We are a garden-tools brand and sell through retailers and online. Our customers have small gardens and ask for a robotic lawn mower that works without a buried boundary wire; we want one designed and made for us under contract.

1. Area: it keeps 500 m² mown, the whole lawn within one day, also close to houses and trees. It runs 0.9 h on a charge in average mowing.
2. Cut: at least 170 mm wide. Height adjustable without tools from 25 mm or lower to 50 mm or higher.
3. Ground: it climbs 40% and copes with bumps and hollows.
4. Size and mass: it fits our shelter, 600 mm deep, 460 mm wide and 310 mm high inside. At most 12 kg, carried in one hand.
5. Dock: already developed; the mower backs in. Two sprung fingers press on its flanks, 208 mm above ground, 218 mm apart and 78 mm ahead of its tail. Stopping depth varies by ±10 mm. The dock gives 25.2 V at 2 A and has an infrared beacon on the centreline, 220 mm up.
6. Weather: outdoors all season, in sun and rain; hosed down, IPX6.
7. Safety: to EN 50636-2-107. The blades stand still within 2 s of a press on the stop control or of lifting. It reacts when it touches an obstacle ahead.
8. Abuse: 120 N rearward on the nose, and on whatever surrounds the blades; 200 N on the stop control; 2 N m on any control that is turned.
9. Service: the owner changes blades and battery with hand tools.
10. Volume and cost: 100,000 a year, at no more than €280 each ex works.
11. Maker: a contract manufacturer with a toolroom, machine shop, presses, moulding hall, board assembly and final assembly. Its suppliers cover castings, forgings, sintered and sheet-metal parts, extrusions, tube work, springs, rubber, coatings and packaging.

---

**1. What the lawn and the slope ask for**

- At 0.6 m/s and a 190 mm cut the mower covers 0.114 m²/s. With a fifth of overlap, 500 m² takes about 91 minutes.
- That is two charges of 0.9 h with a recharge of at least 2.4 / 2 = 1.2 h between, well inside a day. A pack of twice the size would do it in one run, but the lawn doesn't need that and the cost aim speaks against it. I take six lithium-ion cells: 21.6 V × 2.4 Ah = 52 Wh.
- On 40% a mower at the 12 kg limit is pulled back by 12 × 9.81 × 0.371 = 44 N. On two driven wheels of 100 mm radius that is 2.2 N m each. I aim for 2.7 N m, which leaves 10 N in all for rolling resistance.

**2. Two driven wheels behind, two casters in front**

- The rear wheels steer by their speed difference, so there is no steering gear.
- The casters stand 164 mm apart. One in the middle would also carry the nose, but with a third of the weight in front it brings the tipping line from about 141 mm to 113 mm beside the centre of mass.
- Each caster stem slides 10 mm in its bushes. When the mower is lifted it drops, and a magnet in its top leaves a sensor. The stop acts only when both hang, so a hollow under one wheel doesn't end the mowing.

**3. The drive goes into the wheel**

- A gearmotor inside the body would need a turning shaft through the wall and leave the wheel's hollow empty. A hub drive fills that hollow, and only a cable passes inward, through the fixed axle.
- The motor gives 0.6 N m. One planetary stage with a fixed carrier has 100/20 = 5 to 1, so 3.0 N m before losses and 2.7 N m rated.
- Sun and ring are sintered steel; the planets are glass-filled nylon, running in grease. At the 6 N m peak the ring takes 6/0.05 = 120 N, or 40 N a planet if they share it.
- The tyre's middle lies between the two hub bearings, so the wheel's weight doesn't overhang them.
- The axle is 15 mm at the inner bearing. It passes a collar in the body wall and ends in a steel block on four screws.

**4. A cutter that gives way**

- A rigid bar blade puts its whole energy into a stone or a foot. Five loose blades of about 2.5 g each swing back instead. At 2,800 rpm each pulls on its pivot with about 17 N.
- The motor drives the disc directly: 0.3 N m × 293 rad/s = 88 W.
- The guard's skirt reaches 5 mm below the blades. In front a comb with gaps of 10.6 to 11 mm lets grass in; at the sides stamped steel guards have 7 mm slots.

**5. Height by hand, float by links**

- A motorised height setting needs a motor, a reducer, a driver and a sensor. The cost aim rules it out, so a knob does it.
- A lead screw of 45 mm lead moves the deck 40 mm in 320°, from 20 to 60 mm, in nine settings 5 mm apart. So steep a screw doesn't hold itself; three spring-loaded balls under the knob do.
- A deck fixed to the height carriage would hit every mound. Here the deck hangs on two parallel links 90 mm long, which rest on a carriage and may swing up 10°. That lifts it 90 × sin 10° = 16 mm and keeps it level.
- The carriage runs on a 10 mm rod held at both ends, so the lead screw doesn't have to take a knock on the guard alone.

**6. Finding the way, and feeling the rest**

- Satellite positioning alone weakens beside walls and under trees; a camera alone has little to go by on plain lawn or at dusk. I use both. The antenna lies under the plastic top, clear of the heat sink, and the camera stands on the nose.
- A shell that floats as a whole would feel a touch all round, but it would carry the keys, knob and charging contacts with it. A separate bumper moves 4 mm against two springs and toward two sensors, then stops on its frame, which leans on the body. The sensors read magnets and aren't touched. With a plain on-off output, one whose ground wire breaks would read as not bumped, and only the second would remain. Both therefore have an analogue output whose range excludes the level of a broken wire, so the controller notices the break and stops the mower.

**7. Seal the box, drain the body**

- Sealing the outer shell means a curved seam round the whole mower, plus knob and bumper. Instead the body drains, and the main electronics sit in a tub with a flat seal of 0.8 m. Its 3 mm silicone cord is squeezed to 2.3 mm.
- The leads from outside enter by nine sealed plugs. The vision computer's 5 W leave through a sealed window to a heat sink on the lid.
- The bare boards outside the tub get a coat of varnish that spares switches and plugs.

**8. Meeting the dock**

- Each flank carries a nickel-plated bronze strip 72 mm long and 5.5 mm wide, sloped 10° like the shell's rim there. A finger at fixed height stays on it for 5.5 / sin 10° = 32 mm of depth. A round pad of that width would not allow the ±10 mm.
- An infrared receiver sits behind a window 221 mm up.

**9. How the pieces are made at 100,000 a year**

- Shell, lower body, bumper and most trim: ASA, injection moulded, since they live in the sun. Walls are 2.8 to 3.4 mm on shell and body, and most bosses and cores have at least 0.5° of draft. The shell's gate is hidden under the console.
- Tub, lid and battery bay: flame-retardant PC-ABS, moulded.
- Links, bracket, motor cup, disc and caster forks: PA6 with 30% glass, moulded.
- Hub shells, hub covers and disc hub: die-cast A380, machined at fits, seal faces, threads and the keyed bore.
- Sun and ring gears, carriers and axle blocks: pressed and sintered along the axle, so nothing may undercut that direction; cross holes are drilled afterwards. The planets are moulded.
- Blades, side guards and contacts: stamped. One side guard, turned over, fits both sides.
- Pins, caster stems and blade screws: cold headed. Axles: turned and milled.
- Bought: motors, bearings, shaft seals, O-rings, lead screw with nut, guide rod, battery pack, camera, computer, antennas, plugs, all other screws and clips.
- Cables: the wheel leads pass the hollow axles. The cutter's lead has a loop for the deck's travel, and the shell's three leads are long enough to plug while it is held above the body.

**10. Order of assembly**

1. Build hub drives, casters, nose, electronics, shell and linkage as units; test the shut tub for leaks.
2. Fit casters, sensor and light boards, side trim and nose to the lower body.
3. Lay in the axle blocks, slide the hub drives through, clip them, then tighten set screws and block screws.
4. Fit battery bay and tub, plug the leads, and screw the shell on from below.
5. Fit linkage, spring, guide rod and its foot from below, then detents and knob from above.
6. Plug and fit the cutter, then disc, side guards, wheels, battery and hatch.

For service, the blades come off from below with a hex key. The battery lies behind four screws at the tail. A wheel comes off after its cap and four screws.

**11. Check against the brief**

1. 500 m² in a day: met by the sum above at full speed; finding the way close to houses and trees is to be tested. 0.9 h: to be tested; 52 Wh lasts 1.0 h at an average of 50 W, but far less if the cutter runs at its full 88 W throughout. At 50 W, 0.9 h leaves 7 W for holding both wheel brakes open.
2. Cut: height met, 20 to 60 mm. Width: 190 mm at the blade tips, but 144 mm between the side guards; a mowing test must show 170 mm through their slots, or these must widen.
3. 40%: at 10.5 kg gravity takes 1.9 of 2.7 N m and leaves about 16 N in all for rolling resistance; that and grip are to be tested. Bumps and hollows: to be tested; at the highest setting the deck can rise only 10 mm before the motor cup meets the ceiling. If that is too little, the cup must be shorter.
4. Size: met, about 530 × 413 × 281 mm of 600 × 460 × 310. Mass: 10.5 of 12 kg, with a grip under the tail, but brakes and dropping axles must still be added in.
5. Dock: to be tested. A narrow finger at the right height may be ±16 mm off in depth; each millimetre of height error takes 6 mm of that. The dock's ±10 mm leaves 1 mm for height: tyre wear and tolerances must be summed, and the strips widened if they exceed it.
6. IPX6 and a season outdoors: to be tested, with UV-stable grades for the outer PP, PA6, PC and TPE.
7. Safety: the stop on lifting is not met yet; the standard is to be tested. Braking is estimated at 0.4 s of the 2 s; a press on the stop key must prove it. If only the tail is lifted, the casters stay loaded, and the blades stop only if the tilt sensor and the controller act. Each rear axle, now rigid, must drop when its wheel is unloaded and so trip a lift sensor, and the stop must act without the controller once both wheels at one end or on one side hang. The bumper feels the nose only, not the flanks: it is under 360 mm wide, the mower 413 mm. An obstacle ahead of a wheel's outer part only goes unfelt, so the bumper must reach full width or the flanks need sensors.
8. Abuse loads: to be tested. 2 N m on the knob puts up to 2 × 2π / 0.045 = 280 N on the screw, which the stops keep within bracket and screw.
9. Service: met, with a hex key and a screwdriver. The blade screws carry thread lock, so new ones come with each set of new blades.
10. Cost: not costed; a full parts list must be priced against €280 before release. The hand-set height and the small pack serve it.
11. Maker: met; section 9 stays within its shops and suppliers.

Two more points that stay open:

- There is no parking brake. The shorted motors only slow the wheels, so a stopped mower creeps down a steep slope. Each wheel motor needs a spring-applied brake, shielded from the gears' grease, that holds at least 44 × 0.1 × 0.57 / 5 = 0.5 N m without current, as one wheel takes up to 57% of the pull when a 12 kg mower stands askew on 40%; it costs money and room in the hub.
- The detents hold about 0.08 N m without friction, against about 0.07 N m from an estimated 1.3 kg of deck less its spring. Friction helps, but stiffer detent springs must widen that margin, and vibration has to be tested.

The model that follows still lacks the dropping rear axles with their lift sensors, the wheel brakes, and touch sensing over the full width. I won't release it for tooling before all three are in.

design.py (build123d, millimetres) builds the pieces and their assembly, and ends with product, the parts list, where each made piece names the folder of its shop programs. Its other words: bodies: what moves as one, the first standing still; joins: how the copies of a body hold; joints: a tree, each at 0 in the pose drawn; stops: copies that meet at the end of a range; loops: pins that close a linkage; couples: gears, screws, belts and cables; followers: pushed along until they touch; rolls: how it runs on the floor; springs: their two ends; cables: drawn only; order: each copy with the way it comes from, and how far; show: about six seconds of the product at work; along: threaded on before the wire is fixed; yearly: how many are made in a year; spec: the ratings, loads, sizes and flows of such a product; drives: what moves each axis; tolerances: datums, sizes and fits that matter, by piece. Part 1 of 4:

FILE: design.py
"""Wire-free robotic lawn mower, 500 m2 class. The rear axle lies at x = 0 and the nose points to -x."""

import math
from functools import cache

from build123d import *


# Skin. A station: x, half width at the rim, height of the rim, height of the crown, squareness of the section in
# per cent, lean of the lower wall in degrees, inset of the skirt's bevel.
STATIONS = [
    (-414, 14, 114, 132, 60, 12, 9), (-412, 32, 114, 139, 50, 12, 9), (-408, 52, 114, 145, 35, 12, 9),
    (-402, 72, 114, 151, 22, 12, 9), (-394, 92, 114, 158, 12, 12, 10), (-381, 116, 114, 169, 5, 12, 11),
    (-363, 141, 114, 182, 0, 11, 12), (-338, 165, 116, 198, 0, 10, 14), (-303, 184, 120, 215, 0, 9, 16),
    (-268, 193, 127, 228, 0, 8, 18), (-229, 197, 134, 239, 0, 8, 19), (-188, 196, 142, 247, 0, 7, 19),
    (-163, 190, 147, 250, 2, 6, 18), (-144, 178, 153, 252, 10, 5, 15), (-127, 159, 163, 253, 26, 4, 11),
    (-111, 139, 171, 254, 48, 3, 8), (-95, 126, 175, 254, 68, 2.5, 6), (-60, 116, 183, 254, 90, 2.5, 5),
    (-14, 112, 191, 252, 100, 2.5, 5), (40, 109, 201, 248, 100, 2.5, 5), (72, 105, 207, 243, 100, 2, 5),
    (86, 100, 209, 239, 100, 1.5, 5), (96, 90, 211, 231, 100, 1.5, 5), (102, 76, 212, 221, 100, 1.5, 5),
    (104, 62, 213, 216, 100, 1.5, 5)]
ROWS, CROWN_Z = 44, max(station[3] for station in STATIONS)
# Half a section from the rim to the crown, as shares of width and height: sloping in front, square at the tail.
SLOPING = [(1, 0), (0.99, 0.13), (0.87, 0.38), (0.65, 0.75), (0.38, 0.99), (0, 1.005)]
SQUARE = [(1, 0), (0.985, 0.3), (0.965, 0.68), (0.9, 0.96), (0.55, 0.995), (0, 1.002)]
CREASE_Z, CREASE_RISE = 85, 0.05  # the skirt's crease at x = 0, and its slope
SKIRT = [(-440, 48), (-152, 48, 120), (-70, 70, 120), (130, 70)]  # lower edge, from the side
SKIRT_Z, FLOOR_Z = SKIRT[0][1], SKIRT[-1][1]
BEAK = [(0, 129), (22, 128), (50, 123), (75, 118), (105, 115), (135, 114), (165, 116), (184, 120), (200, 124)]  # the rim over the nose: y, z
SHELL_WALL, BODY_WALL, SEAM = 2.8, 3.4, 0.6
GATE_PAD = (-136, 40, 5)  # the shell's gate, under the console: x, y, width
FAR = 600  # beyond every piece

# Thread-forming screws: diameter, length, pilot hole, clearance hole, boss.
SMALL, MEDIUM, LARGE = (2.9, 9.5, 2.3, 3.3, 6.2), (3.5, 13, 2.8, 4, 7.4), (4.2, 16, 3.35, 4.8, 8.8)
DRAFT, SHUT_OFF = 0.55, 4  # the least: on cores and pins, and on edges where the halves of a mould shut on each other
GLUE, SEAT_T = 0.1, 2.4  # a glued joint; a wall under a screw head
BOARD_T, BOARD_R, SMALL_BOARD_R, PLUG_H = 1.6, 3, 2, 4.2

VAULT_Z, DOME_Z, DOME = 108, 164, (-245, -18, 57)  # ceilings; the dome's front, rear and half width
CASTER_WELL, DECK_WELL, DECK_WELL_X = 66, 106, -140
SHELL_SCREWS = [(-335, 68, 174), (-150, 135, 194), (68, 78, 224)]  # x, y, top of the tower
TOWER_BORE, TOWER_WALL, AXLE_COLLAR = 10.4, 2.4, (105.6, 116.5)
NOSE_NOTCH = [(-440, 72.6), (-326, 73.8, 22), (-310, 100), (-197, 120, 10), (-181, 156), (-181, 220), (-440, 220)]
SPRUE_DRAIN, NOSE_RIB_Z = (-180, 146, 9), SKIRT_Z - 2.5  # x, y, diameter
NOSE_RIBS = [(-396, 18, 8), (-389, 55, 15), (-373, 92, 30), (-351, 126, 40)]  # x, y, direction
GRIP, GRIP_Z = (52, 85, 56), 105  # the carrying grip under the tail: front, rear and half width; its ceiling
LABEL, LABEL_DEPTH = [(20, 146, 2), (82, 146, 2), (82, 201, 2), (20, 191, 2)], 0.6  # recess for the rating label, from the side

# Bumper and its frame, seen from the front: y, z
FRAME_EDGE = [(-440, 73.2), (-326.3, 74.4, 21.4), (-310.6, 100.2), (-298, 133), (-440, 140)]  # from the side
BUMPER_WINDOW = [(0, 119), (45, 118, 100), (105, 110, 150), (150, 110, 100), (179, 113, 2), (165, 77, 12)]
WINDOW_END = [(-440, 70), (-355, 70), (-327.2, 78.6, 12), (-312.4, 121), (-440, 121)]  # from the side: window and bumper end in blunt edges
POCKET_HALF = 123  # the pocket behind the bumper is open at its ends
BUMPER_GAP, BUMPER_POCKET, BUMPER_TRAVEL, BUMPER_Z, BUMPER_WALL = 1.4, 14, 4, 95, 3.2
BUMPER_PROUD, FRAME_LIP = 3.6, 0.2  # ahead of the wall, and of the shell's rim: the bumper leads the frame's lip by its travel
GUIDE_Y, GUIDE_END, GUIDE_FLOOR, SPRING_SEAT = 62, -369, -381, -396
BUMP_SENSOR_Y, BUMP_SENSOR_X, BUMP_MAGNET_X, WELL_FLOOR = 26, -384, -390.5, 1.6  # each magnet moves in a blind well
BUMPER_RIBS = (86, 104)
FRAME_SCREW, FRAME_STRUT, FRAME_REST = (-368, 36, 76), (-355.1, 85, 102), (-334, 153.4, 79)

# Side trim, seen from the side, and side lights, seen from above
PANEL = [(-309.4, 100.6), (-197.3, 120.6, 9.4), (-188.4, 141), (-302.4, 119.2)]
PANEL_FLANGE = [(-288, 98, 2), (-186, 116, 8), (-178, 140, 2), (-288, 119, 2)]
TRIM_DEPTH, PANEL_DEPTH, STRIP_DEPTH = 4.3, 5, 2  # from the skin to their backs
STRIP = (-251.5, 118.4, 10, 94, 8)  # middle, slope, length, width
BEZEL = [(-328, -124, 0.8), (-173, -136, 0.8), (-188, -155, 12), (-262, -152, 250), (-312, -142, 20)]
LENS = [(-308, -131, 0.6), (-186, -139, 0.6), (-193, -148, 5), (-258, -145, 250), (-292, -140, 20)]
GATE_RELIEF = (-193.5, -155, 6, 1)  # in the shell, for the stub of a bezel's gate: x, y, length, depth
HOLDER = [(-10, 192.4), (-8, 208, 7), (73, 220, 6), (79, 209)]
HOLDER_FLANGE = [(-15, 192), (-12, 212, 9), (75, 224, 8), (83, 210)]
NOTCH_BEVEL = (4.5, 1.3)  # round the holder, in the shell: width, depth
CONTACT_AT, CONTACT_SLOPE, CONTACT_SKEW = (33, -108.3, 208), 10, 5
CONTACT_L, CONTACT_W, CONTACT_T = 72, 5.5, 0.8
CONTACT_BEND, CONTACT_TAB, CONTACT_EYE = 1.6, 10, 2  # solder tabs
DOCK_WINDOW = (93, 105, 22, 213, 229)  # x0, x1, half width, z0, z1

# Camera
CAMERA_BASE = [(-357, 30, 4), (-335, 50, 12), (-266.6, 50, 1)]
BASE_PEG = (-340, 22, 194)  # x, y, tip
BASE_OPENING = [(-312, -39.5, 5), (-270, -39.5, 5), (-270, 39.5, 5), (-312, 39.5, 5)]
CAMERA_FRONT, CAMERA_NECK, CAMERA_REAR, CAMERA_HALF = -332, -327.5, -259, 44
CAMERA_TOP, CAMERA_RISE, CAMERA_Z, BASE_T = 238, 0.13, 224, 3.2
CAMERA_RECESS = [(-326, 209), (-326, 224), (-319, 232), (-269, 241), (-269, 232), (-319, 213)]
CAMERA_LAP = 0.3  # the housing's roof enters the bezel by so much
CAMERA_DRAIN = (-323, 213.5)
CAMERA_SCREWS = [(-302, 35, 209.4), (-276, 35, 219.4)]  # x, y, underside of the pad
CAMERA_LENSES, CAMERA_FIXING, GLASS = (-20, 0, 20), 33, (60, 18, 1.5)
COLLAR = [(-266.3, 210), (-266.3, 247), (-258.4, 252), (-258.4, 210)]

# Console
CONSOLE = [(-258, 52, 3), (-138, 52, 6), (-117, 36, 4)]
CONSOLE_ROOF = [(-265, 247, 5), (-215, 257, 5.5), (-172, 266.5, 7), (-138, 264.5, 3), (-110, 260, 3)]  # x, z, fall to the edge
CONSOLE_CEILING = [*CONSOLE_ROOF[:3], (-144, 264.8, 3.7), CONSOLE_ROOF[4]]  # inside, the last break lies ahead of the corners
CONSOLE_WALL = 2.6
CONSOLE_SCREWS = [(-246, 42, 228.4), (-146, 42, 245.6)]  # x, y, underside of the pad
KEYPAD_BOARD, KEYPAD_Z, KEYPAD_SCREWS = (-238, -126, 33.5), 244, [(-224, 29), (-146, 29)]
KEY_X, KEY_YS, KEY_L, KEY_W, SWITCH_H, MAT_TOP = -207, (-21, -7, 7, 21), 14, 11, 4.3, KEYPAD_Z + 1.5
STOP_X, STOP_L, STOP_W, STOP_TOP, STOP_FLANGE, STOP_TRAVEL, STOP_SPRING_Y = -146, 40, 44, 267.5, 254, 3, 13
STOP_MAGNET, STOP_MAGNET_Z = (10, 5), 250  # it switches after 0.8; a press on the key's edge moves it 1.5
RAIN_AT, RAIN_WIRES, KEYPAD_LEAD = (-247, 8, 252), -235, -219

# Height knob and linkage
KNOB_X, KNOB_Z, KNOB_TOP, KNOB_D, KNOB_NECK, KNOB_RIBS = -78, 256.1, 281, 40, 31, 18
DETENT_R, DETENT_BALL, DETENT_DIP, DETENT_FLOOR, DETENTS = 10.5, 5, 1.2, 242.4, 3
DIMPLE_CONE = 110  # so blunt that a ball climbs out of it dry
CLICKS, POINTER, TICK_R, TICK_DEPTH, BUSH_KEY = 9, 90, 21.5, 0.5, (16.8, 3)  # a click and a tick for each 5 mm of height
CUT_HIGH, CUT_LOW, CUT_WIDTH = 60, 20, 190
HEIGHT_TRAVEL = CUT_HIGH - CUT_LOW
LINK_L, LINK_X, LINK_ZS, LINK_Y, LINK_T, LINK_H, FLOAT = 90, -49, (104, 138), 42, 4.4, 14, 10
DECK_X = LINK_X - LINK_L
LEAD, SCREW_D, SCREW_END, REST_X, REST_T = 45, 12, 90, -66.4, 4.4
NUT_D, NUT_H, NUT_FLANGE, NUT_SCREW_Y = 18, 16, 3.5, 13.5
ROD_X, ROD_D, ROD_L, ROD_END, ROD_SEAT, SLEEVE_BORE, SLEEVE_END = -28, 10, 100, 54.6, 10.15, 10.2, 101
FOOT_Z, FOOT_SCREWS = 52, [(-7, -15), (-7, 15), (14, 0)]
BRACKET_Z, BRACKET_TOP, BRACKET_HUB, BRACKET_SCREWS = 149, 152, 162.5, [(-76, 26), (-32, 26)]
PIVOT_D, PIVOT_THREAD, PIVOT_SHOULDER = 7, 5, 5

# Cutting deck
GUARD_Z, GUARD_R, GUARD_EDGE, VISOR_Z, CUP_R, CUP_TOP, CUP_SCREW_R = 81, 101, CUT_HIGH - 5, 68, 33.5, 154, 41  # the skirt is level, and shows under the body's arch
GUARD_MOUTH = [(-160, 50), (-160, VISOR_Z), (-58, VISOR_Z), (-40, GUARD_EDGE), (-40, 50)]  # from the side: the grass comes in here, through the comb
COMB_TIPS, COMB_PITCH, COMB_T = (-124, -123, -117, -100, -91, -86, -83), 13, 2.4  # from the middle outward; the tips clear the swinging casters
SIDE_GUARD = [(-66, 72, 3), (67, 72, 3), (67, 78, 3), (36, 97, 40), (1, 107.5, 6), (-37, 101, 6), (-66, 78, 3)]
SIDE_SLOTS, SIDE_SLOT_W, SIDE_GUARD_T = [(-52, -3, 79.5), (3, 50, 79.5), (-27, -3, 90.5), (3, 27, 90.5)], 7, 1.5  # from x, to x, y
SIDE_SCREW_R, SIDE_SCREW_ANGLES = 102.5, (90, 110)
MOTOR_D, MOTOR_L, MOTOR_SHAFT, MOTOR_FLAT, MOTOR_SCREW_R, MOTOR_PILOT = 57, 58, 8, 3, 19, 25
DISC_R, DISC_Z, DISC_SCREW_R, HUB_Z = 80, 61, 14, 67
BLADES, BLADE_R, BLADE_L, BLADE_W, BLADE_T, BLADE_HOLE, BLADE_BEVEL = 5, 70, 35, 18, 0.6, 6.3, 20
INSERT_D, INSERT_L, INSERT_MOUTH = 5.7, 7, 1.4
BLADE_CORNER, BLADE_REACH = 0.3, round(math.sqrt(CUT_WIDTH ** 2 - BLADE_W ** 2) / 2 - BLADE_R, 1)  # from the pivot to the tip
DECK_SPRING, CUP_ARCH = (-40, 20), (6.4, 8)  # the motor's lead lies in the arch: width, height

# Drive wheels. In the hub's own frame z runs outward from HUB_Y, and y is up.
AXLE_Z, HUB_Y, WHEEL_R, TREAD_R, RIM_R, SPIKES = 100, 128, 100, 89, 85, 15
TYRE_IN, TYRE_OUT, RIM_WEB, RIM_FACE, TYRE_STRETCH, LIP_COVE = 15, 69, 65, 69.5, 1.8, 1.2
RING_R, TAB_R, CAP_R, CAP_TOP = (74.5, 83), 74, 31.6, 78.5
TAB = [(64, 6.5, 1), (79, 13.5, 1), (85.5, 8, 1)]
COVER_FACE = [(86, 72), (50, 74.5), (43, 73), (40.5, 73.3), (37, 77), (31.9, 78.2)]
# Hub drive: an outer-rotor motor and one greased planetary stage with a fixed carrier
MODULE, SUN_TEETH, PLANET_TEETH, RING_TEETH, BACKLASH = 1, 20, 40, 100, 0.15
PLANET_R = MODULE * (SUN_TEETH + PLANET_TEETH) / 2
PLANET_W = 8  # across the teeth
GEAR_IN, GEAR_OUT, CARRIER_IN, CARRIER_OUT = 43.5, 52, 52.6, 57
SHELL_MOUTH, SHELL_END, SHELL_BORE, RING_OD, HUB_SCREW_R, WHEEL_SCREW_R = 6, 58, 110, 108, 61, 21.5
RING_FIT, RING_LUGS, SEAT_GRIP = RING_OD + 0.09, 6, 0.005  # a bearing's seat lies so much under its radius: the middle of M7
# The axle, from its inner end: diameter, end of that step.
END_PLAY = 0.2
AXLE_START, AXLE_STEPS = -54, [(14, -27), (15, 9), (19, 21), (12, 30), (10, SHELL_END - END_PLAY), (8, SHELL_END + 7)]
AXLE_BORE, AXLE_BORE_END, BLOCK_FLAT, AXLE_FLAT, CARRIER_FLAT, AXLE_SLOT = 6.5, 17, 5.8, 5.2, 4, (13, 17, 6)
AXLE_CLIP, LEAD_IN = (12, 23, 1.3), 20  # DIN 6799; the angle of the tapers that lead the shaft seal and the sun gear on
BLOCK_IN, BLOCK_OUT, BLOCK_R, BLOCK_EAR, BLOCK_SCREWS = -47, -27, 11.5, 6, [(x, z) for x in (-23, 23) for z in (-42.5, -31.5)]
BLOCK_MIDDLE = (BLOCK_IN + BLOCK_OUT) / 2

# Casters
CASTER_X, CASTER_Y, TRAIL, CASTER_R, CASTER_HALF, CASTER_GROOVES = -287, 82, 16, 44, 18, 30
FORK_CROWN, CROWN_T, FORK_GAP, FORK_LEG = 96, 3.4, 20.2, 3.1
STEM_D, STEM_TOP, CASTER_TOWER, CASTER_DROP, LIFT_SENSOR_Z, BUSH_D, BUSH_L = 9.8, 154, 134, 10, 155, 12, 11
SENSOR_BOARD, SENSOR_HOLES, SENSOR_LEAD, SENSOR_MAGNET = (44, 18), 17, 10, (6, 3)

# Electronics and battery
TUB, TUB_Z, TUB_TOP, TUB_WALL, LID_TOP = (-215, 45, 78, 16), 170, 203, 2.6, 216
TUB_FEET = [(-195, 45), (-95, 48), (32, 64)]
LID_SCREWS = [(-189, 86.5), (-123, 86.5), (-57, 86.5), (9, 86.5), (-223.5, 35), (53.5, 35)]
SIDE_PORTS, FRONT_PORTS, FLOOR_PORT, PORT_Z, PORT_D, CABLE_D = (-102, -146, -170), (-22, 22), (-198, -22), 186, 17, 4.5
PLUG_D, PLUG_L, PLUG_NOSE, SOCKET_FLANGE, SOCKET_TAIL = 12, 20, (9, 9), 2, 8  # a plug passes the axle block's bore
MAIN_BOARD, MAIN_Z, MAIN_SCREWS, SIDE_PLUGS, FRONT_PLUGS = (-62, 36, 56), 182, [(-34.5, 50), (31, 27)], (20, -2, -21, -46), (-38, -19, 26)
CUTTER_BOARD, CUTTER_SCREWS, CUTTER_POWER_Y, CUTTER_SIGNAL_X = (-168, -98, 32), [(-163, 27), (-103, 27)], -12, -120
COMPUTER_X, COMPUTER, COMPUTER_Z, COMPUTER_SCREWS, SPREADER = -144, (80, 70), 206, [(-179, 30), (-109, 30)], 28  # it hangs under the lid
SINK, SINK_Z, SINK_BASE, SINK_SCREW_R = (90, 86, 18, 10), 218, 3, 32.5  # length, width, height, fins; it lies on top of the lid
WINDOW_D, WINDOW_RING, PAD_T = 42, (48, 2), 1  # the lid's window for the computer's heat spreader, its O-ring, and the thermal pad
LIGHT_BOARD, LIGHT_AT, LIGHT_HOLES, LIGHT_EDGE, LIGHT_PLUG = (60, 28), (-237, 118, 172), 23, -6, (12.5, 2, 17)  # the plugs' pitch, y and height
ANTENNA_X, RADIO_AT, VENT_AT = -5, (-202, 28), (-46, 42)  # the buzzer sounds through the vent
BAY, BAY_Z, BAY_SEAT, BAY_SCREWS = (2, 96, 33.2, 21), 143, 139, [(20, 45), (72, 45)]  # front, mouth, half sizes inside
BAY_WALL, BAY_SHELF = 2.6, 51  # half the width over the screw shelves
HATCH, HATCH_SCREWS, GASKET_T, GASKET_SQUEEZE = (50, 112, 181), [(43, 121), (43, 168)], 3, 0.9
HATCH_PROFILE = [(90, 105), (101.3, 105), (110.5, 170), (102, 183), (90, 183)]
PACK, PACK_X, BUFFER_Y, BUFFER_H = (86, 64, 39.6), BAY[0] + 4.2, 16, 3


# Shapes that the pieces are built from. An outline is a list of corners (u, v) or (u, v, radius).

TOP, FRONT = Plane.XY, Plane.YZ
SIDE = Plane.XZ  # u is x, v is z, and the height runs toward -y
UP, DOWN, AFT, FORE = (0, 0, 1), (0, 0, -1), (1, 0, 0), (-1, 0, 0)


def tan(degrees):
    return math.tan(math.radians(degrees))


def polar(radius, degrees):
    return radius * math.cos(math.radians(degrees)), radius * math.sin(math.radians(degrees))


def both(points):
    """Each (x, y) and its twin across the middle."""
    return [(x, side * y) for x, y in points for side in (-1, 1)]


def mirrored(half):
    """A whole outline from the half with v > 0."""
    return [*half, *[(c[0], -c[1], *c[2:]) for c in reversed(half) if c[1]]]


def across(half):
    """A whole outline, seen from the front, from the half with y > 0."""
    return [*half, *[(-c[0], *c[1:]) for c in reversed(half) if c[0]]]


def box(u0, u1, v0, v1, radius=0):
    return [(u0, v0, radius), (u1, v0, radius), (u1, v1, radius), (u0, v1, radius)]


def grown(corners, by):
    """The outline moved outward; its radii follow."""
    points = [Vector(c[0], c[1]) for c in corners]
    hand = math.copysign(1, sum(a.cross(b).Z for a, b in zip(points, points[1:] + points[:1])))
    moved = []
    for k, point in enumerate(points):
        a, b = (point - points[k - 1]).normalized(), (points[(k + 1) % len(points)] - point).normalized()
        point = point + Vector(a.Y + b.Y, -a.X - b.X) * (hand * by / (1 + a.dot(b)))
        radius = corners[k][2] if len(corners[k]) > 2 else 0
        moved.append((point.X, point.Y, radius and max(radius + by * hand * math.copysign(1, a.cross(b).Z), 0.2)))
    return moved


def loop(corners, plane=TOP, height=0):
    points = [plane.from_local_coords((c[0], c[1], height)) for c in corners]
    turns = []
    for k, point in enumerate(points):
        radius = corners[k][2] if len(corners[k]) > 2 else 0
        a, b = (points[k - 1] - point).normalized(), (points[(k + 1) % len(points)] - point).normalized()
        half = math.radians(a.get_angle(b)) / 2
        back, crown = radius / math.tan(half), radius / math.sin(half) - radius
        turns.append((point + a * back, point + (a + b).normalized() * crown, point + b * back) if radius else (point,))
    edges = []
    for turn, following in zip(turns, turns[1:] + turns[:1]):
        if len(turn) == 3:
            edges.append(Edge.make_three_point_arc(*turn))
        if (turn[-1] - following[0]).length > 1e-6:
            edges.append(Edge.make_line(turn[-1], following[0]))
    return Wire(edges)


def prism(corners, start, end, draft=0, plane=TOP):
    """The outline at height start, drawn to height end; it narrows by the draft, or widens if that is negative."""
    if not draft:
        return Solid.extrude(Face(loop(corners, plane, start)), plane.z_dir * (end - start))
    far_end = grown(corners, -abs(end - start) * tan(draft))
    return Solid.make_loft([loop(corners, plane, start), loop(far_end, plane, end)], ruled=True)


def rounded(corners, start, end, radius, draft, plane=TOP):
    """A prism whose edges at the height end are rounded."""
    solid = prism(corners, start, end, draft, plane)
    return solid.fillet(radius, solid.faces().sort_by(Axis((0, 0, 0), plane.z_dir * (end - start)))[-1].edges())


def waisted(corners, start, middle, end, draft, plane=TOP):
    """A prism that is drafted both ways from the height middle."""
    return Solid.make_loft([loop(grown(corners, -abs(h - middle) * tan(draft)), plane, h) for h in (start, middle, end)], ruled=True)


def peg(at, d, length, draft=0, way=UP):
    """A round pin of diameter d at its root, narrowing by the draft."""
    root = Plane(origin=at, z_dir=way)
    return Solid.make_cone(d / 2, d / 2 - length * tan(draft), length, root) if draft else Solid.make_cylinder(d / 2, length, root)


def pilot(at, screw, depth, way=UP):
    """The cored hole in which a screw forms its thread."""
    return peg(at, screw[2], depth, DRAFT, way)


def turned(profile):
    """A profile of (r, z) corners, revolved about z."""
    return Solid.revolve(Face(loop(profile, SIDE)), 360, Axis.Z)


def cut(*tools):
    add(list(tools), mode=Mode.SUBTRACT)


def trim(tool):
    add(tool, mode=Mode.INTERSECT)


def common(a, b):
    return Compound(a.intersect(b).solids())


def sharp_edges(solid, inside=True):
    """Its inside corners, or else its outside ones."""
    found, faces = [], {}
    for face in solid.faces():
        for edge in face.edges():
            faces.setdefault(edge, []).append(face)
    for edge, pair in faces.items():
        a, b = (face.normal_at(edge @ 0.5) for face in (pair[0], pair[-1]))
        if a.get_angle(b) > 30 and solid.is_inside(edge @ 0.5 + (a - b) * 0.05) == inside:
            found.append(edge)
    return found


def other_hand(part):
    with BuildPart() as twin:
        add(part)
        mirror(about=Plane.XZ, mode=Mode.REPLACE)
    return twin.part


@cache
def rows():
    """The stations at even steps along the plan, on curves that never overshoot them."""
    steps = [math.hypot(b[0] - a[0], b[1] - a[1]) ** 0.7 for a, b in zip(STATIONS, STATIONS[1:])]
    rates = [[(v - u) / h for u, v in zip(a, b)] for a, b, h in zip(STATIONS, STATIONS[1:], steps)]
    slopes = [rates[0], *([2 * p * q / (p + q) if p * q > 0 else 0 for p, q in zip(a, b)] for a, b in zip(rates, rates[1:])), rates[-1]]
    even = []
    for i in range(ROWS):
        s, k = i * sum(steps) / (ROWS - 1), 0
        while k < len(steps) - 1 and s > steps[k]:
            s, k = s - steps[k], k + 1
        t, h = s / steps[k], steps[k]
        even.append([(1 + 2 * t) * (1 - t) ** 2 * a + t * (1 - t) ** 2 * h * p + t * t * (3 - 2 * t) * b + t * t * (t - 1) * h * q
                     for a, b, p, q in zip(STATIONS[k], STATIONS[k + 1], slopes[k], slopes[k + 1])])
    return even


@cache
def top_skin(out=0, below=0):
    """The solid under the shell's outer face, moved outward by out, and reaching below the rim by so much."""
    net = []
    for x, half, rim, crown, square, _, _ in rows():
        shares = [[u + (v - u) * square / 100 for u, v in zip(a, b)] for a, b in zip(SLOPING, SQUARE)]
        right = [Vector(x, half * u, rim + (crown - rim) * v) for u, v in shares]
        net.append(right + [Vector(p.X, -p.Y, p.Z) for p in right[-2::-1]])
    last, spans, sections = len(net[0]) - 1, len(net[0]) - 3, []
    for i, row in enumerate(net):
        poles = []
        for j, pole in enumerate(row):
            along = net[min(i + 1, ROWS - 1)][j] - net[max(i - 1, 0)][j]
            across = (pole - row[max(j - 1, 0)]).normalized() + (row[j + 1] - pole).normalized() if 0 < j < last else row[min(j + 1, last)] - row[max(j - 1, 0)]
            moved = pole + across.cross(along).normalized() * out
            x = pole.X + math.copysign(1, pole.X) * out if i in (0, ROWS - 1) else moved.X
            poles.append(Vector(x, moved.Y, pole.Z - below if j in (0, last) else moved.Z))
        arch = Edge.make_bspline(poles, [0] * 3 + list(range(spans + 1)) + [spans] * 3, 3)
        sections.append(Wire([arch, Edge.make_line(poles[-1], poles[0])]))
    return Solid.make_loft(sections)


def rim_spot(k, out):
    """The rim at row k, seen from above and moved outward."""
    plan = [Vector(x, half) for x, half, *_ in rows()]
    if k == ROWS - 1:
        return plan[k] + Vector(out, 0)
    along = plan[k + 1] - (plan[k - 1] if k else Vector(plan[0].X, -plan[0].Y))
    return plan[k] + Vector(-along.Y, along.X).normalized() * out


def girdle(half):
    """A closed line round the body, through a point at each row and its twin."""
    points = [Vector(p.X, -p.Y, p.Z) for p in reversed(half)] + half
    return Wire([Edge.make_spline(points, parameters=[k + 0.8 * (k >= ROWS) for k in range(2 * ROWS)]), Edge.make_line(points[-1], points[0])])


@cache
def wall_skin(out=0):
    """The solid inside the lower body's outer wall, moved outward by out: skirt bevel, crease and leaning wall."""
    rings = [[], [], []]
    for k, (x, _, rim, _, _, lean, bevel) in enumerate(rows()):
        crease, low = CREASE_Z + CREASE_RISE * x, SKIRT_Z - 2 + CREASE_RISE * (x - STATIONS[0][0]) * 0.15
        levels = [(low, (crease - rim) * tan(lean) - bevel + out * math.hypot(1, bevel / (crease - low))),
                  (crease, (crease - rim) * tan(lean) + out), (212 + 0.17 * x, (212 + 0.17 * x - rim) * tan(lean) + out)]
        for ring, (z, shift), rise in zip(rings, levels, (CREASE_RISE * 0.15, CREASE_RISE, 0.17)):
            spot = rim_spot(k, shift)
            ring.append(Vector(spot.X, spot.Y, z + rise * (spot.X - x) * (ring is not rings[1])))
    return Solid.make_loft([girdle(ring) for ring in rings], ruled=True)


def frame_lip(out=0):
    """The upright column inside the bumper frame's lip."""
    return Solid.extrude(Face(girdle([rim_spot(k, FRAME_LIP + out) for k in range(ROWS)])), (0, 0, FAR))


@cache
def frame_skin(out=0):
    """The wall's skin at the nose, where it stops leaning forward at the height of the shell's rim."""
    return common(common(wall_skin(out), prism(box(-FAR, -270, -FAR, FAR), 0, 140)), frame_lip(out))


@cache
def under_rim(drop=0):
    """All that lies under the shell's rim, lowered by drop."""
    line = [Vector(x, -FAR, rim - drop) for x, _, rim, *_ in rows() if x > -380]
    ends = [line[-1], line[-1] + Vector(60, 0, 8), Vector(170, -FAR, -FAR), Vector(-FAR, -FAR, -FAR), Vector(-FAR, -FAR, line[0].Z), line[0]]
    edge = Wire([Edge.make_spline(line), *(Edge.make_line(a, b) for a, b in zip(ends, ends[1:]))])
    return Solid.extrude(Face(edge), (0, 2 * FAR, 0))


def under_beak(line, back, draft=0, ahead=10):
    """All ahead of x = back that lies under a line of (y, z), seen from the front; it falls rearward by the draft."""
    nose = STATIONS[0][0] - ahead
    top = [Vector(nose, -y, z) for y, z in reversed(line) if y] + [Vector(nose, y, z) for y, z in line]
    ends = [top[-1], Vector(nose, top[-1].Y, 0), Vector(nose, top[0].Y, 0), top[0]]
    edge = Wire([Edge.make_spline(top), *(Edge.make_line(a, b) for a, b in zip(ends, ends[1:]))])
    return Solid.extrude(Face(edge), Vector(1, 0, -tan(draft)) * (back - nose))


def above_skirt(rise=0):
    return prism([*[(c[0], c[1] + rise, *c[2:]) for c in SKIRT], (SKIRT[-1][0], FAR), (SKIRT[0][0], FAR)], -FAR, FAR, plane=SIDE)


# Lower body

def vault(out=0):
    """The hollow under the floor in which the casters swing and the deck hangs."""
    slant = math.atan2(CASTER_Y, DECK_WELL_X - CASTER_X) - math.asin((DECK_WELL - CASTER_WELL) / math.hypot(CASTER_Y, DECK_WELL_X - CASTER_X))
    front, rear = CASTER_X - CASTER_WELL, DECK_WELL_X + DECK_WELL
    flank = lambda x: (DECK_WELL - (x - DECK_WELL_X) * math.sin(slant)) / math.cos(slant)
    plan = mirrored([(front, flank(front), CASTER_WELL), (rear, flank(rear), DECK_WELL - 2)])
    return rounded(grown(plan, out), SKIRT_Z - 6, VAULT_Z + out, BODY_WALL / 2 + out, 1.5)


def dome(out=0):
    """The room above the vault for the cutter motor and its links."""
    front, rear, half = DOME
    return rounded(grown(box(front, rear, -half, half, 12), out + 1.7), FLOOR_Z - 4, DOME_Z + out, BODY_WALL / 2 + out, 1)


def grip(out=0):
    """Room for four fingers under the tail, behind the axle and far from the blades."""
    front, rear, half = GRIP
    return rounded(grown(box(front, rear, -half, half, 8), out), FLOOR_Z - 2, GRIP_Z + out, BODY_WALL / 2 + out, 1.5)


def body_room():
    """The inside of the lower body. Floor and walls meet in a radius of half the wall."""
    with BuildPart() as room:
        add(common(wall_skin(-BODY_WALL), above_skirt(BODY_WALL)))
        cut(vault(BODY_WALL), dome(BODY_WALL), grip(BODY_WALL))
        fillet([edge for edge in sharp_edges(room.solid(), inside=False) if edge.center().Z < VAULT_Z + 2 * BODY_WALL], BODY_WALL / 2)
    return room.part


def label_recess(side):
    return prism(LABEL, side * -90, side * -130, plane=SIDE) - wall_skin(-LABEL_DEPTH)


def footing(x, y):
    """The underside of the floor below a tower or pillar."""
    if x > GRIP[0] and abs(y) < GRIP[2]:
        return GRIP_Z
    return VAULT_Z if x < -190 else SKIRT_Z if x < -140 else FLOOR_Z


def towers():
    """Hollow towers for screws from below: x, y, top."""
    return [(x, side * y, top) for x, y, top in [*SHELL_SCREWS, (*TUB_FEET[2], DOME_Z + BODY_WALL)] for side in (-1, 1)]


def pillars():
    """Cored pillars for screws from above: x, y, top, screw."""
    spots = [(CASTER_X + way * SENSOR_HOLES, CASTER_Y, LIFT_SENSOR_Z, SMALL) for way in (-1, 1)]
    spots += [(LIGHT_AT[0] + way * LIGHT_HOLES, *LIGHT_AT[1:], SMALL) for way in (-1, 1)]
    spots += [(x, y, BAY_SEAT, MEDIUM) for x, y in BAY_SCREWS]
    return [(x, side * y, top, screw) for x, y, top, screw in spots for side in (-1, 1)]


def cores(out=0):
    """The bores of the towers and pillars, open below."""
    bores = [peg((x, y, top - BODY_WALL + out), TOWER_BORE + 2 * out, top - footing(x, y) + 2, -0.7, DOWN) for x, y, top in towers()]
    return bores + [peg((x, y, top - screw[1] - 1.5 + out), 4.6 + 2 * out, top - footing(x, y) - 6, -0.7, DOWN) for x, y, top, screw in pillars()]


def hatch_outline(out=0):
    return grown(box(-HATCH[0], HATCH[0], HATCH[1], HATCH[2], 7), out)


def axle_hole(side):
    """The collar round it takes the wheel's load."""
    return peg((0, side * (HUB_Y + BLOCK_OUT), AXLE_Z), AXLE_STEPS[1][0] + 0.2, 40, -0.6, (0, side, 0))


def block_cradle(side):
    """It keeps the loose axle block in place while the axle goes in and lines it up with the collar."""
    seat, inner = AXLE_Z - BLOCK_EAR, HUB_Y + BLOCK_IN - 0.5
    saddle = prism(box(-20, 20, side * (HUB_Y + BLOCK_MIDDLE) - 1.2, side * (HUB_Y + BLOCK_MIDDLE) + 1.2), FLOOR_Z + 1, seat - 0.5, DRAFT)
    fences = [prism(box(x - 1.2, x + 1.2, *sorted((side * (inner - 5), side * (inner + 0.2)))), FLOOR_Z + 1, seat + 3, DRAFT) for x, _ in BLOCK_SCREWS[::2]]
    return [saddle - peg((0, 0, AXLE_Z), 2 * BLOCK_R + 1, HUB_Y, way=(0, side, 0)), *fences]


def nose_ribs():
    """The plane of each rib under the nose; its x points inward."""
    return [Plane(origin=(x, side * y, 0), z_dir=UP).rotated((0, 0, -side * heading)) for x, y, heading in NOSE_RIBS for side in (-1, 1)]


def rib_hollows(out=0):
    return [prism(grown(box(-1.2, 9, -2.8, 2.8), out), SKIRT_Z + 15, NOSE_RIB_Z + 3.2 - out, 5, rib) for rib in nose_ribs()]


def wall_ribs():
    """Those that tie the axle's bosses to the wall, and those that the bumper frame's ends lean on."""
    x, y, top = FRAME_REST
    ribs = []
    for side in (-1, 1):
        span = lambda inner, outer: sorted((side * inner, side * outer))
        ribs += [prism(box(boss - 1.2, boss + 1.2, *span(HUB_Y + BLOCK_IN - 1, 112)), FLOOR_Z + 1, AXLE_Z - BLOCK_EAR - 2, DRAFT) for boss, _ in BLOCK_SCREWS[::2]]
        ribs += [prism(box(x - 1.2, x + 1.2, *span(y - 24, y + 8)), SKIRT_Z + 1, NOSE_NOTCH[1][1] - 0.5, DRAFT) + prism(box(x - 1.2, x + 1.2, *span(y - 24, y + 0.2)), SKIRT_Z + 1, top, DRAFT)]
    return [common(rib, wall_skin(-1.5)) for rib in ribs]


def foot_pilots():
    return [pilot((x, y, FLOOR_Z - 1), MEDIUM, 12.6) for x, y in FOOT_SCREWS]


def make_lower_body():
    floor, ceiling = FLOOR_Z + 1, DOME_Z + BODY_WALL
    humps = [vault(2 * BODY_WALL), dome(2 * BODY_WALL)]  # they rise above the rim and the notch
    with BuildPart() as body:
        add(wall_skin())
        trim(above_skirt())
        trim(under_rim(SEAM) + humps)
        add([prism([(-4.5, -6), (3, -6), (12, -5), (12, 5), (3, 6), (-4.5, 6)], SKIRT_Z + 15, NOSE_RIB_Z, 7, rib) for rib in nose_ribs()])
        cut(body_room())
        cut(*rib_hollows())
        cut(prism(NOSE_NOTCH, -FAR, FAR, plane=SIDE) - humps, prism(hatch_outline(0.6), 90, 120, plane=FRONT))
        cut(label_recess(-1), label_recess(1))
        add([peg((x, y, top), TOWER_BORE + 2 * TOWER_WALL, top - footing(x, y) - 1.5, -0.7, DOWN) for x, y, top in towers()])
        add([peg((x, y, top), 8.4, top - footing(x, y) - 1.5, -0.7, DOWN) for x, y, top, _ in pillars()])
        for side in (-1, 1):
            # Caster tower with its gussets, bosses for the axle block and the bumper frame, collar round the axle
            add(peg((CASTER_X, side * CASTER_Y, CASTER_TOWER), 18, CASTER_TOWER - VAULT_Z - 1, -1, DOWN))
            for turn in (45, 135):
                gusset = Plane(origin=(CASTER_X, side * CASTER_Y, 0), z_dir=UP).rotated((0, 0, turn))
                add(Solid.make_loft([loop(box(-r, r, -t, t), gusset, z) for r, t, z in ((22, 1.1, VAULT_Z + 1), (8, 0.7, CASTER_TOWER - 2))], ruled=True))
            add([peg((x, side * (HUB_Y + z), AXLE_Z - BLOCK_EAR), LARGE[4], AXLE_Z - BLOCK_EAR - floor, -0.7, DOWN) for x, z in BLOCK_SCREWS])
            add(peg((FRAME_SCREW[0], side * FRAME_SCREW[1], FRAME_SCREW[2]), MEDIUM[4], FRAME_SCREW[2] - SKIRT_Z - 1, -0.7, DOWN))
            add(peg((0, side * AXLE_COLLAR[0], AXLE_Z), 23, AXLE_COLLAR[1] - AXLE_COLLAR[0], 2, (0, side, 0)))
        add([*wall_ribs(), *block_cradle(-1), *block_cradle(1), *[peg((x, y, FLOOR_Z + 13.6), MEDIUM[4], 12.6, -0.7, DOWN) for x, y in FOOT_SCREWS]])
        cut(vault(), dome(), grip())
        cut(*cores())
        add([peg((x, y, BRACKET_TOP), MEDIUM[4], DOME_Z - BRACKET_TOP + 1, -1) for x, y in both(BRACKET_SCREWS)])
        holes = [peg((x, y, top + 1), LARGE[3], BODY_WALL + 2, way=DOWN) for x, y, top in towers()]
        holes += [pilot((x, y, top + 1), screw, screw[1], DOWN) for x, y, top, screw in pillars()]
        holes += [peg((x, y, ceiling + 1), MEDIUM[3], BODY_WALL + 2, way=DOWN) for x, y in both(TUB_FEET[:2])]
        holes += [pilot((x, y, BRACKET_TOP - 1), MEDIUM, MEDIUM[1]) for x, y in both(BRACKET_SCREWS)]
        holes += [peg((x, y, ceiling + 1), d, BODY_WALL + 2, way=DOWN) for x, y, d in [(KNOB_X, 0, SCREW_D + 2), (*FLOOR_PORT, PLUG_D + 4)]]
        holes += [peg((DECK_X + DECK_SPRING[0], DECK_SPRING[1] + way * 4, ceiling + 1), 4, BODY_WALL + 2, way=DOWN) for way in (-1, 1)]  # the spring's hook
        for side in (-1, 1):
            holes += [peg((CASTER_X, side * CASTER_Y, VAULT_Z - 1), BUSH_D, CASTER_TOWER - VAULT_Z + 2), axle_hole(side)]
            holes += [pilot((x, side * (HUB_Y + z), AXLE_Z), LARGE, 24, DOWN) for x, z in BLOCK_SCREWS]
            holes += [pilot((FRAME_SCREW[0], side * FRAME_SCREW[1], FRAME_SCREW[2] + 1), MEDIUM, 24, DOWN)]
            holes += [peg((x, side * y, SKIRT_Z - 1), 5, 30) for x, y in ((-380, 12), (-215, 152), (40, 25))]  # drains
        cut(*holes, *foot_pilots(), peg((*SPRUE_DRAIN[:2], SKIRT_Z - 1), SPRUE_DRAIN[2], BODY_WALL + 2))
    return body.part


# Shell and what is set into it

def console_opening():
    return box(KEYPAD_BOARD[0] - 2, STOP_X + STOP_L / 2 + 4.5, -KEYPAD_BOARD[2] - 2.5, KEYPAD_BOARD[2] + 2.5, 3)


def holder_notch(out=0):
    """From the side; it runs on below the rim."""
    (front, foot), (x0, z0, r0), (x1, z1, r1), (rear, heel) = HOLDER
    return grown([(front - 1, foot - 8), (x0, z0, r0), (x1, z1, r1), (rear + 4.4, heel - 8)], 0.3 + out)


def bevelled_notch(side):
    """The bevel follows the skin, and runs out a little beyond it."""
    (width, depth), (x0, z0), (x1, z1) = NOTCH_BEVEL, HOLDER[0], HOLDER[-1]

    def skin(p):
        z = max(p.Y, z0 + 1 + (p.X - x0) * (z1 - z0) / (x1 - x0))
        return top_skin().find_intersection_points(Axis((p.X, FAR, z), (0, -1, 0)))[0][0].Y

    sections = []
    for out, level in ((0, lambda p: 85), (0, lambda p: skin(p) - depth), (1.3 * width, lambda p: skin(p) + 0.3 * depth), (1.3 * width, lambda p: 130)):
        edges = [[edge @ (k / 6) for k in range(7)] for edge in loop(holder_notch(out)).edges()]
        sections.append(Wire([Edge.make_spline([(p.X, side * level(p), p.Y) for p in points]) for points in edges]))
    return Solid.make_loft(sections, ruled=True)


def height_ticks():
    """The knob's pointer stands at the longest for the highest cut."""
    ticks = [prism(box(TICK_R, TICK_R + 6 - k / 2, -0.5, 0.5), 250, 256).rotate(Axis.Z, POINTER + 360 / CLICKS * k) for k in range(CLICKS)]
    return [tick.translate((KNOB_X, 0, 0)) - top_skin(-TICK_DEPTH) for tick in ticks]


def beak_notch(rise=0, ahead=10):
    """It lifts the shell's rim over the nose."""
    return under_beak([(y, z + rise - 0.3 * (y > 120)) for y, z in [*BEAK[:6], (150, 112.3)]], -360, ahead=ahead)


def gate_relief(side):
    """Open from inside only; a lip of the shell covers it."""
    x, y, length, depth = GATE_RELIEF
    return common(prism(box(x - length / 2, x + length / 2, side * y - depth, side * y + depth, 0.5), 185, 200, 1), top_skin(-1.1))


def make_shell():
    gate_x, gate_y, gate_w = GATE_PAD
    pads = [(x, side * y, z) for x, y, z in CAMERA_SCREWS + CONSOLE_SCREWS for side in (-1, 1)]
    with BuildPart() as room:
        add(top_skin(-SHELL_WALL, 2))
        cut(*[peg((x, side * y, top), LARGE[4], 30, -0.8) for x, y, top in SHELL_SCREWS for side in (-1, 1)], *[peg(at, 8.5, 14, -1) for at in pads])
    with BuildPart() as shell:
        add(top_skin())
        cut(room.part)
        cut(beak_notch())
        holes = [bevelled_notch(-1), bevelled_notch(1), *height_ticks()]
        holes += [prism(grown([(x, side * y, r) for x, y, r in BEZEL], GLUE + 0.4), 160, 220, 0.7) for side in (-1, 1)]
        holes += [prism(box(-DOCK_WINDOW[2] - GLUE, DOCK_WINDOW[2] + GLUE, 200, DOCK_WINDOW[4] + GLUE), DOCK_WINDOW[0] - 3, 120, plane=FRONT)]
        holes += [prism(console_opening(), 225, 260, 0.7), peg((KNOB_X, 0, 240), 30 + 2 * GLUE, 20), peg((-290, 0, 205), 22, 25, 0.7)]
        holes += [pilot((x, side * y, top - 1), LARGE, 15.5) for x, y, top in SHELL_SCREWS for side in (-1, 1)]
        holes += [peg((x, y, z - 1), MEDIUM[3], 20) for x, y, z in pads]
        holes += [peg((BASE_PEG[0], side * BASE_PEG[1], BASE_PEG[2] - 4), 3.2, 10) for side in (-1, 1)]
        cut(*holes)
        cut(prism(grown(box(KNOB_X, KNOB_X + BUSH_KEY[0], -BUSH_KEY[1] / 2, BUSH_KEY[1] / 2), GLUE), 245, 260), gate_relief(-1), gate_relief(1))
        add(prism(box(gate_x - gate_w / 2, gate_x + gate_w / 2, gate_y - gate_w / 2, gate_y + gate_w / 2, 1), CROWN_Z, CROWN_Z - 4, -5))
    return shell.part


@cache
def make_left_bezel():
    with BuildPart() as bezel:
        add(prism(grown(BEZEL, 0.4), 160, 220, 0.7))
        cut(prism(grown(LENS, GLUE + 0.4), 160, 220, 0.7))
        trim(top_skin(0.3))
        cut(top_skin(-SHELL_WALL, 2))
    return bezel.part


@cache
def make_left_lens():
    with BuildPart() as lens:
        add(common(prism(grown(BEZEL, 4), 150, 220, 0.7), top_skin(-SHELL_WALL - GLUE)))
        add(common(prism(grown(LENS, 0.4), 160, 220, 0.7), top_skin(-0.2)))
        cut(top_skin(-TRIM_DEPTH))
    return lens.part


def slot(x, z, slope, length, width):
    """A slanted strip with round ends, seen from the side."""
    turn = lambda u, v: Vector(u, v).rotate(Axis.Z, slope) + Vector(x, z)
    return [(turn(u, v).X, turn(u, v).Y, r) for u, v, r in box(-length / 2, length / 2, -width / 2, width / 2, width / 2 - 0.2)]


@cache
def make_left_panel():
    with BuildPart() as panel:
        add(common(prism(grown(PANEL, 0.2), 168, 205, 0.6, SIDE), wall_skin(-0.7)))
        add(common(prism(PANEL_FLANGE, 168, 205, 0.6, SIDE), wall_skin(-BODY_WALL - GLUE)))
        cut(wall_skin(-PANEL_DEPTH))
        cut(prism(grown(slot(*STRIP), GLUE), 175, 205, plane=SIDE) - wall_skin(-STRIP_DEPTH))
    return panel.part


@cache
def make_left_strip():
    with BuildPart() as strip:
        add(prism(slot(*STRIP), 175, 205, plane=SIDE))
        trim(wall_skin(0.7))
        cut(wall_skin(GLUE - STRIP_DEPTH))
    return strip.part


def contact_plane():
    """The face that the left charging contact lies on: x along it, z outward."""
    outward = Vector(0, -1, 0).rotate(Axis.Z, CONTACT_SKEW)
    along = Vector(1, 0, 0).rotate(Axis.Z, CONTACT_SKEW).rotate(Axis((0, 0, 0), outward), CONTACT_SLOPE)
    return Plane(origin=CONTACT_AT, x_dir=along, z_dir=outward)


@cache
def make_left_holder():
    x, y, z = CONTACT_AT
    with BuildPart() as holder:
        add(common(prism(HOLDER, 92, 116, 0.6, SIDE), top_skin(-1.2)))
        add(common(prism(HOLDER_FLANGE, 90, 116, 0.6, SIDE), top_skin(-SHELL_WALL - GLUE)))
        add(common(prism(slot(x, z, CONTACT_SLOPE, CONTACT_L + 9, CONTACT_W + 4), 96, 116, 1, SIDE), prism(box(-60, 60, -20, 20), -6, -GLUE, plane=contact_plane())))
        cut(top_skin(-TRIM_DEPTH))
        for way in (-1, 1):
            tab = contact_plane().from_local_coords((way * (CONTACT_L - CONTACT_T) / 2, 0, -2.5))
            cut(prism(box(-1.5, 1.5, -2.9, 2.9), 96, 120, -0.7, Plane(origin=(tab.X, 0, tab.Z), x_dir=(1, 0, tan(CONTACT_SLOPE)), z_dir=(0, -1, 0))))
    return holder.part


def make_right_bezel():
    return other_hand(make_left_bezel())


def make_right_lens():
    return other_hand(make_left_lens())


def make_right_panel():
    return other_hand(make_left_panel())


def make_right_strip():
    return other_hand(make_left_strip())


def make_right_holder():
    return other_hand(make_left_holder())


def make_charging_contact():
    half, t = CONTACT_L / 2, CONTACT_T
    section = [(-half, -CONTACT_TAB), (-half, t, CONTACT_BEND + t), (half, t, CONTACT_BEND + t), (half, -CONTACT_TAB),
               (half - t, -CONTACT_TAB), (half - t, 0, CONTACT_BEND), (t - half, 0, CONTACT_BEND), (t - half, -CONTACT_TAB)]
    with BuildPart() as contact:
        add(prism(section, -CONTACT_W / 2, CONTACT_W / 2, plane=SIDE))
        cut(peg((-CONTACT_L, 0, CONTACT_W / 2 - CONTACT_TAB), CONTACT_EYE, 2 * CONTACT_L, way=AFT))
    return contact.part


def make_dock_window():
    front, rear, half, low, high = DOCK_WINDOW
    with BuildPart() as window:
        add(prism(box(-half, half, low, high, 1), front, rear, 0.6, FRONT))
        cut(rounded(box(2 - half, half - 2, low + 2, high - 2, 1.4), front - 1, rear - 2, 1, 0.6, FRONT))
    return window.part


# Bumper

def bump_spots(y):
    return [(side * y, BUMPER_Z) for side in (-1, 1)]


def pocket_floor(out=0):
    return wall_skin(out).translate((BUMPER_POCKET, 0, 0))


def bumper_window(out=0, draft=0.6):
    """It narrows toward the rear."""
    return prism(grown(across(BUMPER_WINDOW), out + 0.5), -420, -296, draft, FRONT)


def window_end(ahead=0):
    """It ends the window, and the bumper ahead of it, square across the wall."""
    return prism([(x - ahead, *rest) for x, *rest in WINDOW_END], -FAR, FAR, plane=SIDE)


def pocket_ends():
    return prism(box(-POCKET_HALF, POCKET_HALF, 60, 140), -420, -296, SHUT_OFF, FRONT)


def bumper_pocket():
    """Its floor meets its walls in a radius."""
    with BuildPart() as pocket:
        add(common(bumper_window(), prism(box(-FAR, 0, -POCKET_HALF - 2, POCKET_HALF + 2), 0, FAR)))
        cut(pocket_floor())
        fillet([edge for edge in sharp_edges(pocket.solid(), inside=False) if edge.center().X > STATIONS[0][0] and abs(edge.center().Y) < POCKET_HALF + 1.9], 1.3)
    return pocket.part


def frame_seat(side):
    """Under a lug of the frame: a flat that slides over the lower body's boss."""
    x, y, _ = FRAME_SCREW
    return box(x - 4.2, x + 14, side * y - 4.2, side * y + 4.2, 4.1)

def make_bumper_frame():
    screw_x, screw_y, screw_z = FRAME_SCREW
    sensor_screws = [(y + way * SENSOR_HOLES, z) for y, z in bump_spots(BUMP_SENSOR_Y) for way in (-1, 1)]
    well_end = BUMP_MAGNET_X + BUMPER_TRAVEL + 0.4
    with BuildPart() as back:
        add(common(bumper_window(2.6), pocket_ends()))
        cut(pocket_floor(-BODY_WALL))
        for y, z in bump_spots(GUIDE_Y):
            add([peg((GUIDE_FLOOR + 2.6, y, z), 17.4, 20, -1, FORE), peg((GUIDE_END, y, z), 12.6, 12, -1, FORE)])
        add([peg((BUMP_SENSOR_X, y, z), SMALL[4], 16, -1, FORE) for y, z in sensor_screws])
        add([peg((well_end + WELL_FLOOR, y, z), 14.4, 11, -1, FORE) for y, z in bump_spots(BUMP_SENSOR_Y)])
        for side in (-1, 1):
            strut_end = (FRAME_STRUT[0], side * FRAME_STRUT[1], FRAME_STRUT[2])  # it leans on the vault and takes the knocks
            add(peg(strut_end, 8.4, 28, -0.6, FORE))
            cut(peg(strut_end, 5, 22, 0.6, FORE))
            add(prism(box(side * screw_y - 8, side * screw_y + 8, screw_z - 0.3, screw_z + SEAT_T + 0.3, 0.8), screw_x + 7, -397, -DRAFT, FRONT))
            cut(prism(frame_seat(side), screw_z - 2, screw_z), peg((screw_x, side * screw_y, screw_z + SEAT_T), 8.4, 2))
        trim(frame_skin(-1.5))
    with BuildPart() as frame:
        add(frame_skin())
        trim(prism(FRAME_EDGE, -FAR, FAR, plane=SIDE))
        trim(under_beak([(y, z - SEAM + (y / BEAK[-2][0]) ** 4 - 0.1) for y, z in BEAK], -280, 0.6))
        cut(frame_skin(-BODY_WALL))
        add(back.part)
        cut(common(bumper_window(), window_end()) - frame_skin(-BODY_WALL - 1))
        cut(bumper_pocket())
        holes = [pilot((BUMP_SENSOR_X + 1, y, z), SMALL, 10.5, FORE) for y, z in sensor_screws]
        holes += [peg((well_end, y, z), 11, 40, -0.6, FORE) for y, z in bump_spots(BUMP_SENSOR_Y)]
        for y, z in bump_spots(GUIDE_Y):
            holes += [peg((GUIDE_FLOOR, y, z), 12.4, 25, -1, FORE), peg((GUIDE_END + 1, y, z), 7.6, 16, -0.5, FORE)]
        cut(*holes, *[peg((screw_x, side * screw_y, screw_z - 1), MEDIUM[3], 6) for side in (-1, 1)])
    return frame.part


def bumper_skin(out=0):
    return wall_skin(BUMPER_PROUD + out)


def make_bumper():
    with BuildPart() as room:
        add(bumper_skin(-BUMPER_WALL))
        for y, z in bump_spots(GUIDE_Y):
            cut(peg((SPRING_SEAT, y, z), 11, 12, -1, FORE), peg((GUIDE_FLOOR - BUMPER_TRAVEL, y, z), 8.6, 14, -0.6, FORE), peg((GUIDE_END, y, z), 7.1, 20, -0.5, FORE))
        cut(*[peg((BUMP_MAGNET_X, y, z), 9, 24, -0.6, FORE) for y, z in bump_spots(BUMP_SENSOR_Y)])
        rib_edge = wall_skin().translate((BUMPER_POCKET - BUMPER_TRAVEL - 0.5, 0, 0))
        cut(*[prism(box(-150, 150, z - 1.25, z + 1.25), -419, -356, DRAFT, FRONT) - rib_edge for z in BUMPER_RIBS])  # they bring a knock on a corner to the sensors
    with BuildPart() as bumper:
        add(common(bumper_window(-BUMPER_GAP), window_end(BUMPER_TRAVEL + BUMPER_GAP)))
        trim(bumper_skin())
        cut(room.part)
        cut(*[pilot((GUIDE_END + 1, y, z), MEDIUM, 32, FORE) for y, z in bump_spots(GUIDE_Y)])
        for y, z in bump_spots(BUMP_SENSOR_Y):
            cut(peg((BUMP_MAGNET_X + 1, y, z), SENSOR_MAGNET[0] + GLUE, SENSOR_MAGNET[1] + 1, way=FORE), peg((BUMP_MAGNET_X, y, z), 4.4, 18, 0.6, FORE))
    return bumper.part


# Camera

def make_camera_base():
    with BuildPart() as base:
        add(prism(mirrored(CAMERA_BASE), 175, 240, 0.7))
        cut(prism(BASE_OPENING, 175, 240, 0.7))
        trim(top_skin(BASE_T))
        cut(top_skin(GLUE / 2))
        add([peg((BASE_PEG[0], side * BASE_PEG[1], BASE_PEG[2]), 2.9, 4.4, -1) for side in (-1, 1)])
    return base.part


def camera_section(x, out=0):
    """Across the camera housing at x: leaning sides, bevelled shoulders."""
    top = CAMERA_TOP + CAMERA_RISE * (x - CAMERA_NECK)
    return grown(across([(CAMERA_HALF + 0.6, 190), (CAMERA_HALF - 0.4, top - 4, 1), (CAMERA_HALF - 6, top, 2)]), out)


def camera_hull(start, end, out=0):
    return Solid.make_loft([loop(camera_section(x, out), FRONT, x) for x in (start, end)], ruled=True)


def camera_ends(out=0):
    """The housing's ends lean, out of sight in the bezel's groove and under the collar."""
    front = lambda z: (CAMERA_NECK - CAMERA_LAP + (z - CAMERA_TOP) * tan(SHUT_OFF), z)
    rear = lambda z: (CAMERA_REAR - (z - 232) * tan(SHUT_OFF), z)
    return prism(grown([front(195), rear(195), rear(260), front(260)], out), -60, 60, plane=SIDE)


def camera_recess(side, depth=1.2):
    """In each cheek, with a drain hole at its lowest corner."""
    x, z = CAMERA_DRAIN
    return prism(CAMERA_RECESS, -side * (CAMERA_HALF - depth), -side * (CAMERA_HALF + 30), plane=SIDE) + peg((x, side * CAMERA_HALF, z), 2.4, 4.5, way=(0, -side, 0))


def make_camera_housing():
    bosses = [(x, side * y, z) for x, y, z in CAMERA_SCREWS for side in (-1, 1)]
    with BuildPart() as housing:
        add(camera_hull(CAMERA_NECK - 4, CAMERA_REAR + 3))
        ridge = Plane(origin=(CAMERA_NECK, 0, CAMERA_TOP), x_dir=(1, 0, CAMERA_RISE), z_dir=(-CAMERA_RISE, 0, 1))
        add(prism(box(32, 58, -16, 16, 3), -1, 1.2, 20, ridge))
        cut(camera_hull(CAMERA_NECK - 5, CAMERA_REAR + 4, -3.2).translate((0, 0, 0.5)))
        add([peg((x, y, z), MEDIUM[4] - 0.4, CAMERA_TOP + CAMERA_RISE * (x - CAMERA_NECK) - z - 1.2, -0.6) for x, y, z in bosses])
        trim(camera_ends())
        cut(top_skin(BASE_T + 0.02) - [peg((x, y, 190), 9, 60) for x, y, _ in bosses])
        cut(top_skin(0.02))
        cut(camera_recess(-1), camera_recess(1), *[pilot((x, y, z), MEDIUM, CAMERA_TOP + CAMERA_RISE * (x - CAMERA_NECK) - z - 3) for x, y, z in bosses])
    return housing.part


def make_camera_bezel():
    length, height, thick = GLASS
    with BuildPart() as bezel:
        add(prism(camera_section(CAMERA_NECK, 1.6), CAMERA_FRONT, CAMERA_NECK, 3, FRONT))
        cut(common(prism(camera_section(CAMERA_NECK, GLUE), CAMERA_FRONT, CAMERA_NECK + 1, -1, FRONT), camera_ends(GLUE)))
        spigot = lambda out, start, draft: prism(camera_section(CAMERA_NECK, out), start, CAMERA_NECK + 3, draft, FRONT).translate((0, 0, 0.5))
        add(spigot(-3.2 - GLUE / 2, CAMERA_FRONT + 1, 1) - spigot(-5, CAMERA_NECK, -1))  # it sets the camera square in the housing
        cut(top_skin(BASE_T + 0.02))
        add([peg((CAMERA_NECK - 1, side * CAMERA_FIXING, CAMERA_Z), SMALL[4], 10, 1, AFT) for side in (-1, 1)])
        cut(prism(grown(box(-length / 2, length / 2, CAMERA_Z - height / 2, CAMERA_Z + height / 2, 3), GLUE), CAMERA_FRONT - 1, CAMERA_FRONT + thick + 0.3, plane=FRONT))
        cut(*[peg((CAMERA_FRONT, y, CAMERA_Z), 13, 10, way=AFT) for y in CAMERA_LENSES])
        cut(*[pilot((CAMERA_NECK - 1, side * CAMERA_FIXING, CAMERA_Z), SMALL, 12, AFT) for side in (-1, 1)])
    return bezel.part


def collar_hull(out):
    """It follows the housing, and widens rearward by its draft."""
    front = COLLAR[0][0]
    return Solid.make_loft([loop(camera_section(x, out + (x - front) * tan(0.7)), FRONT, x) for x in (front - 4, front + 12)], ruled=True)


def make_camera_collar():
    with BuildPart() as collar:
        add(collar_hull(4.3))
        trim(prism(COLLAR, -60, 60, plane=SIDE))
        cut(collar_hull(GLUE))
        cut(top_skin(GLUE / 2))
    return collar.part


# Console

def roof_z(x):
    (x0, z0, _), (x1, z1, _) = next(pair for pair in zip(CONSOLE_ROOF, CONSOLE_ROOF[1:]) if x <= pair[1][0])
    return z0 + (z1 - z0) * (x - x0) / (x1 - x0)
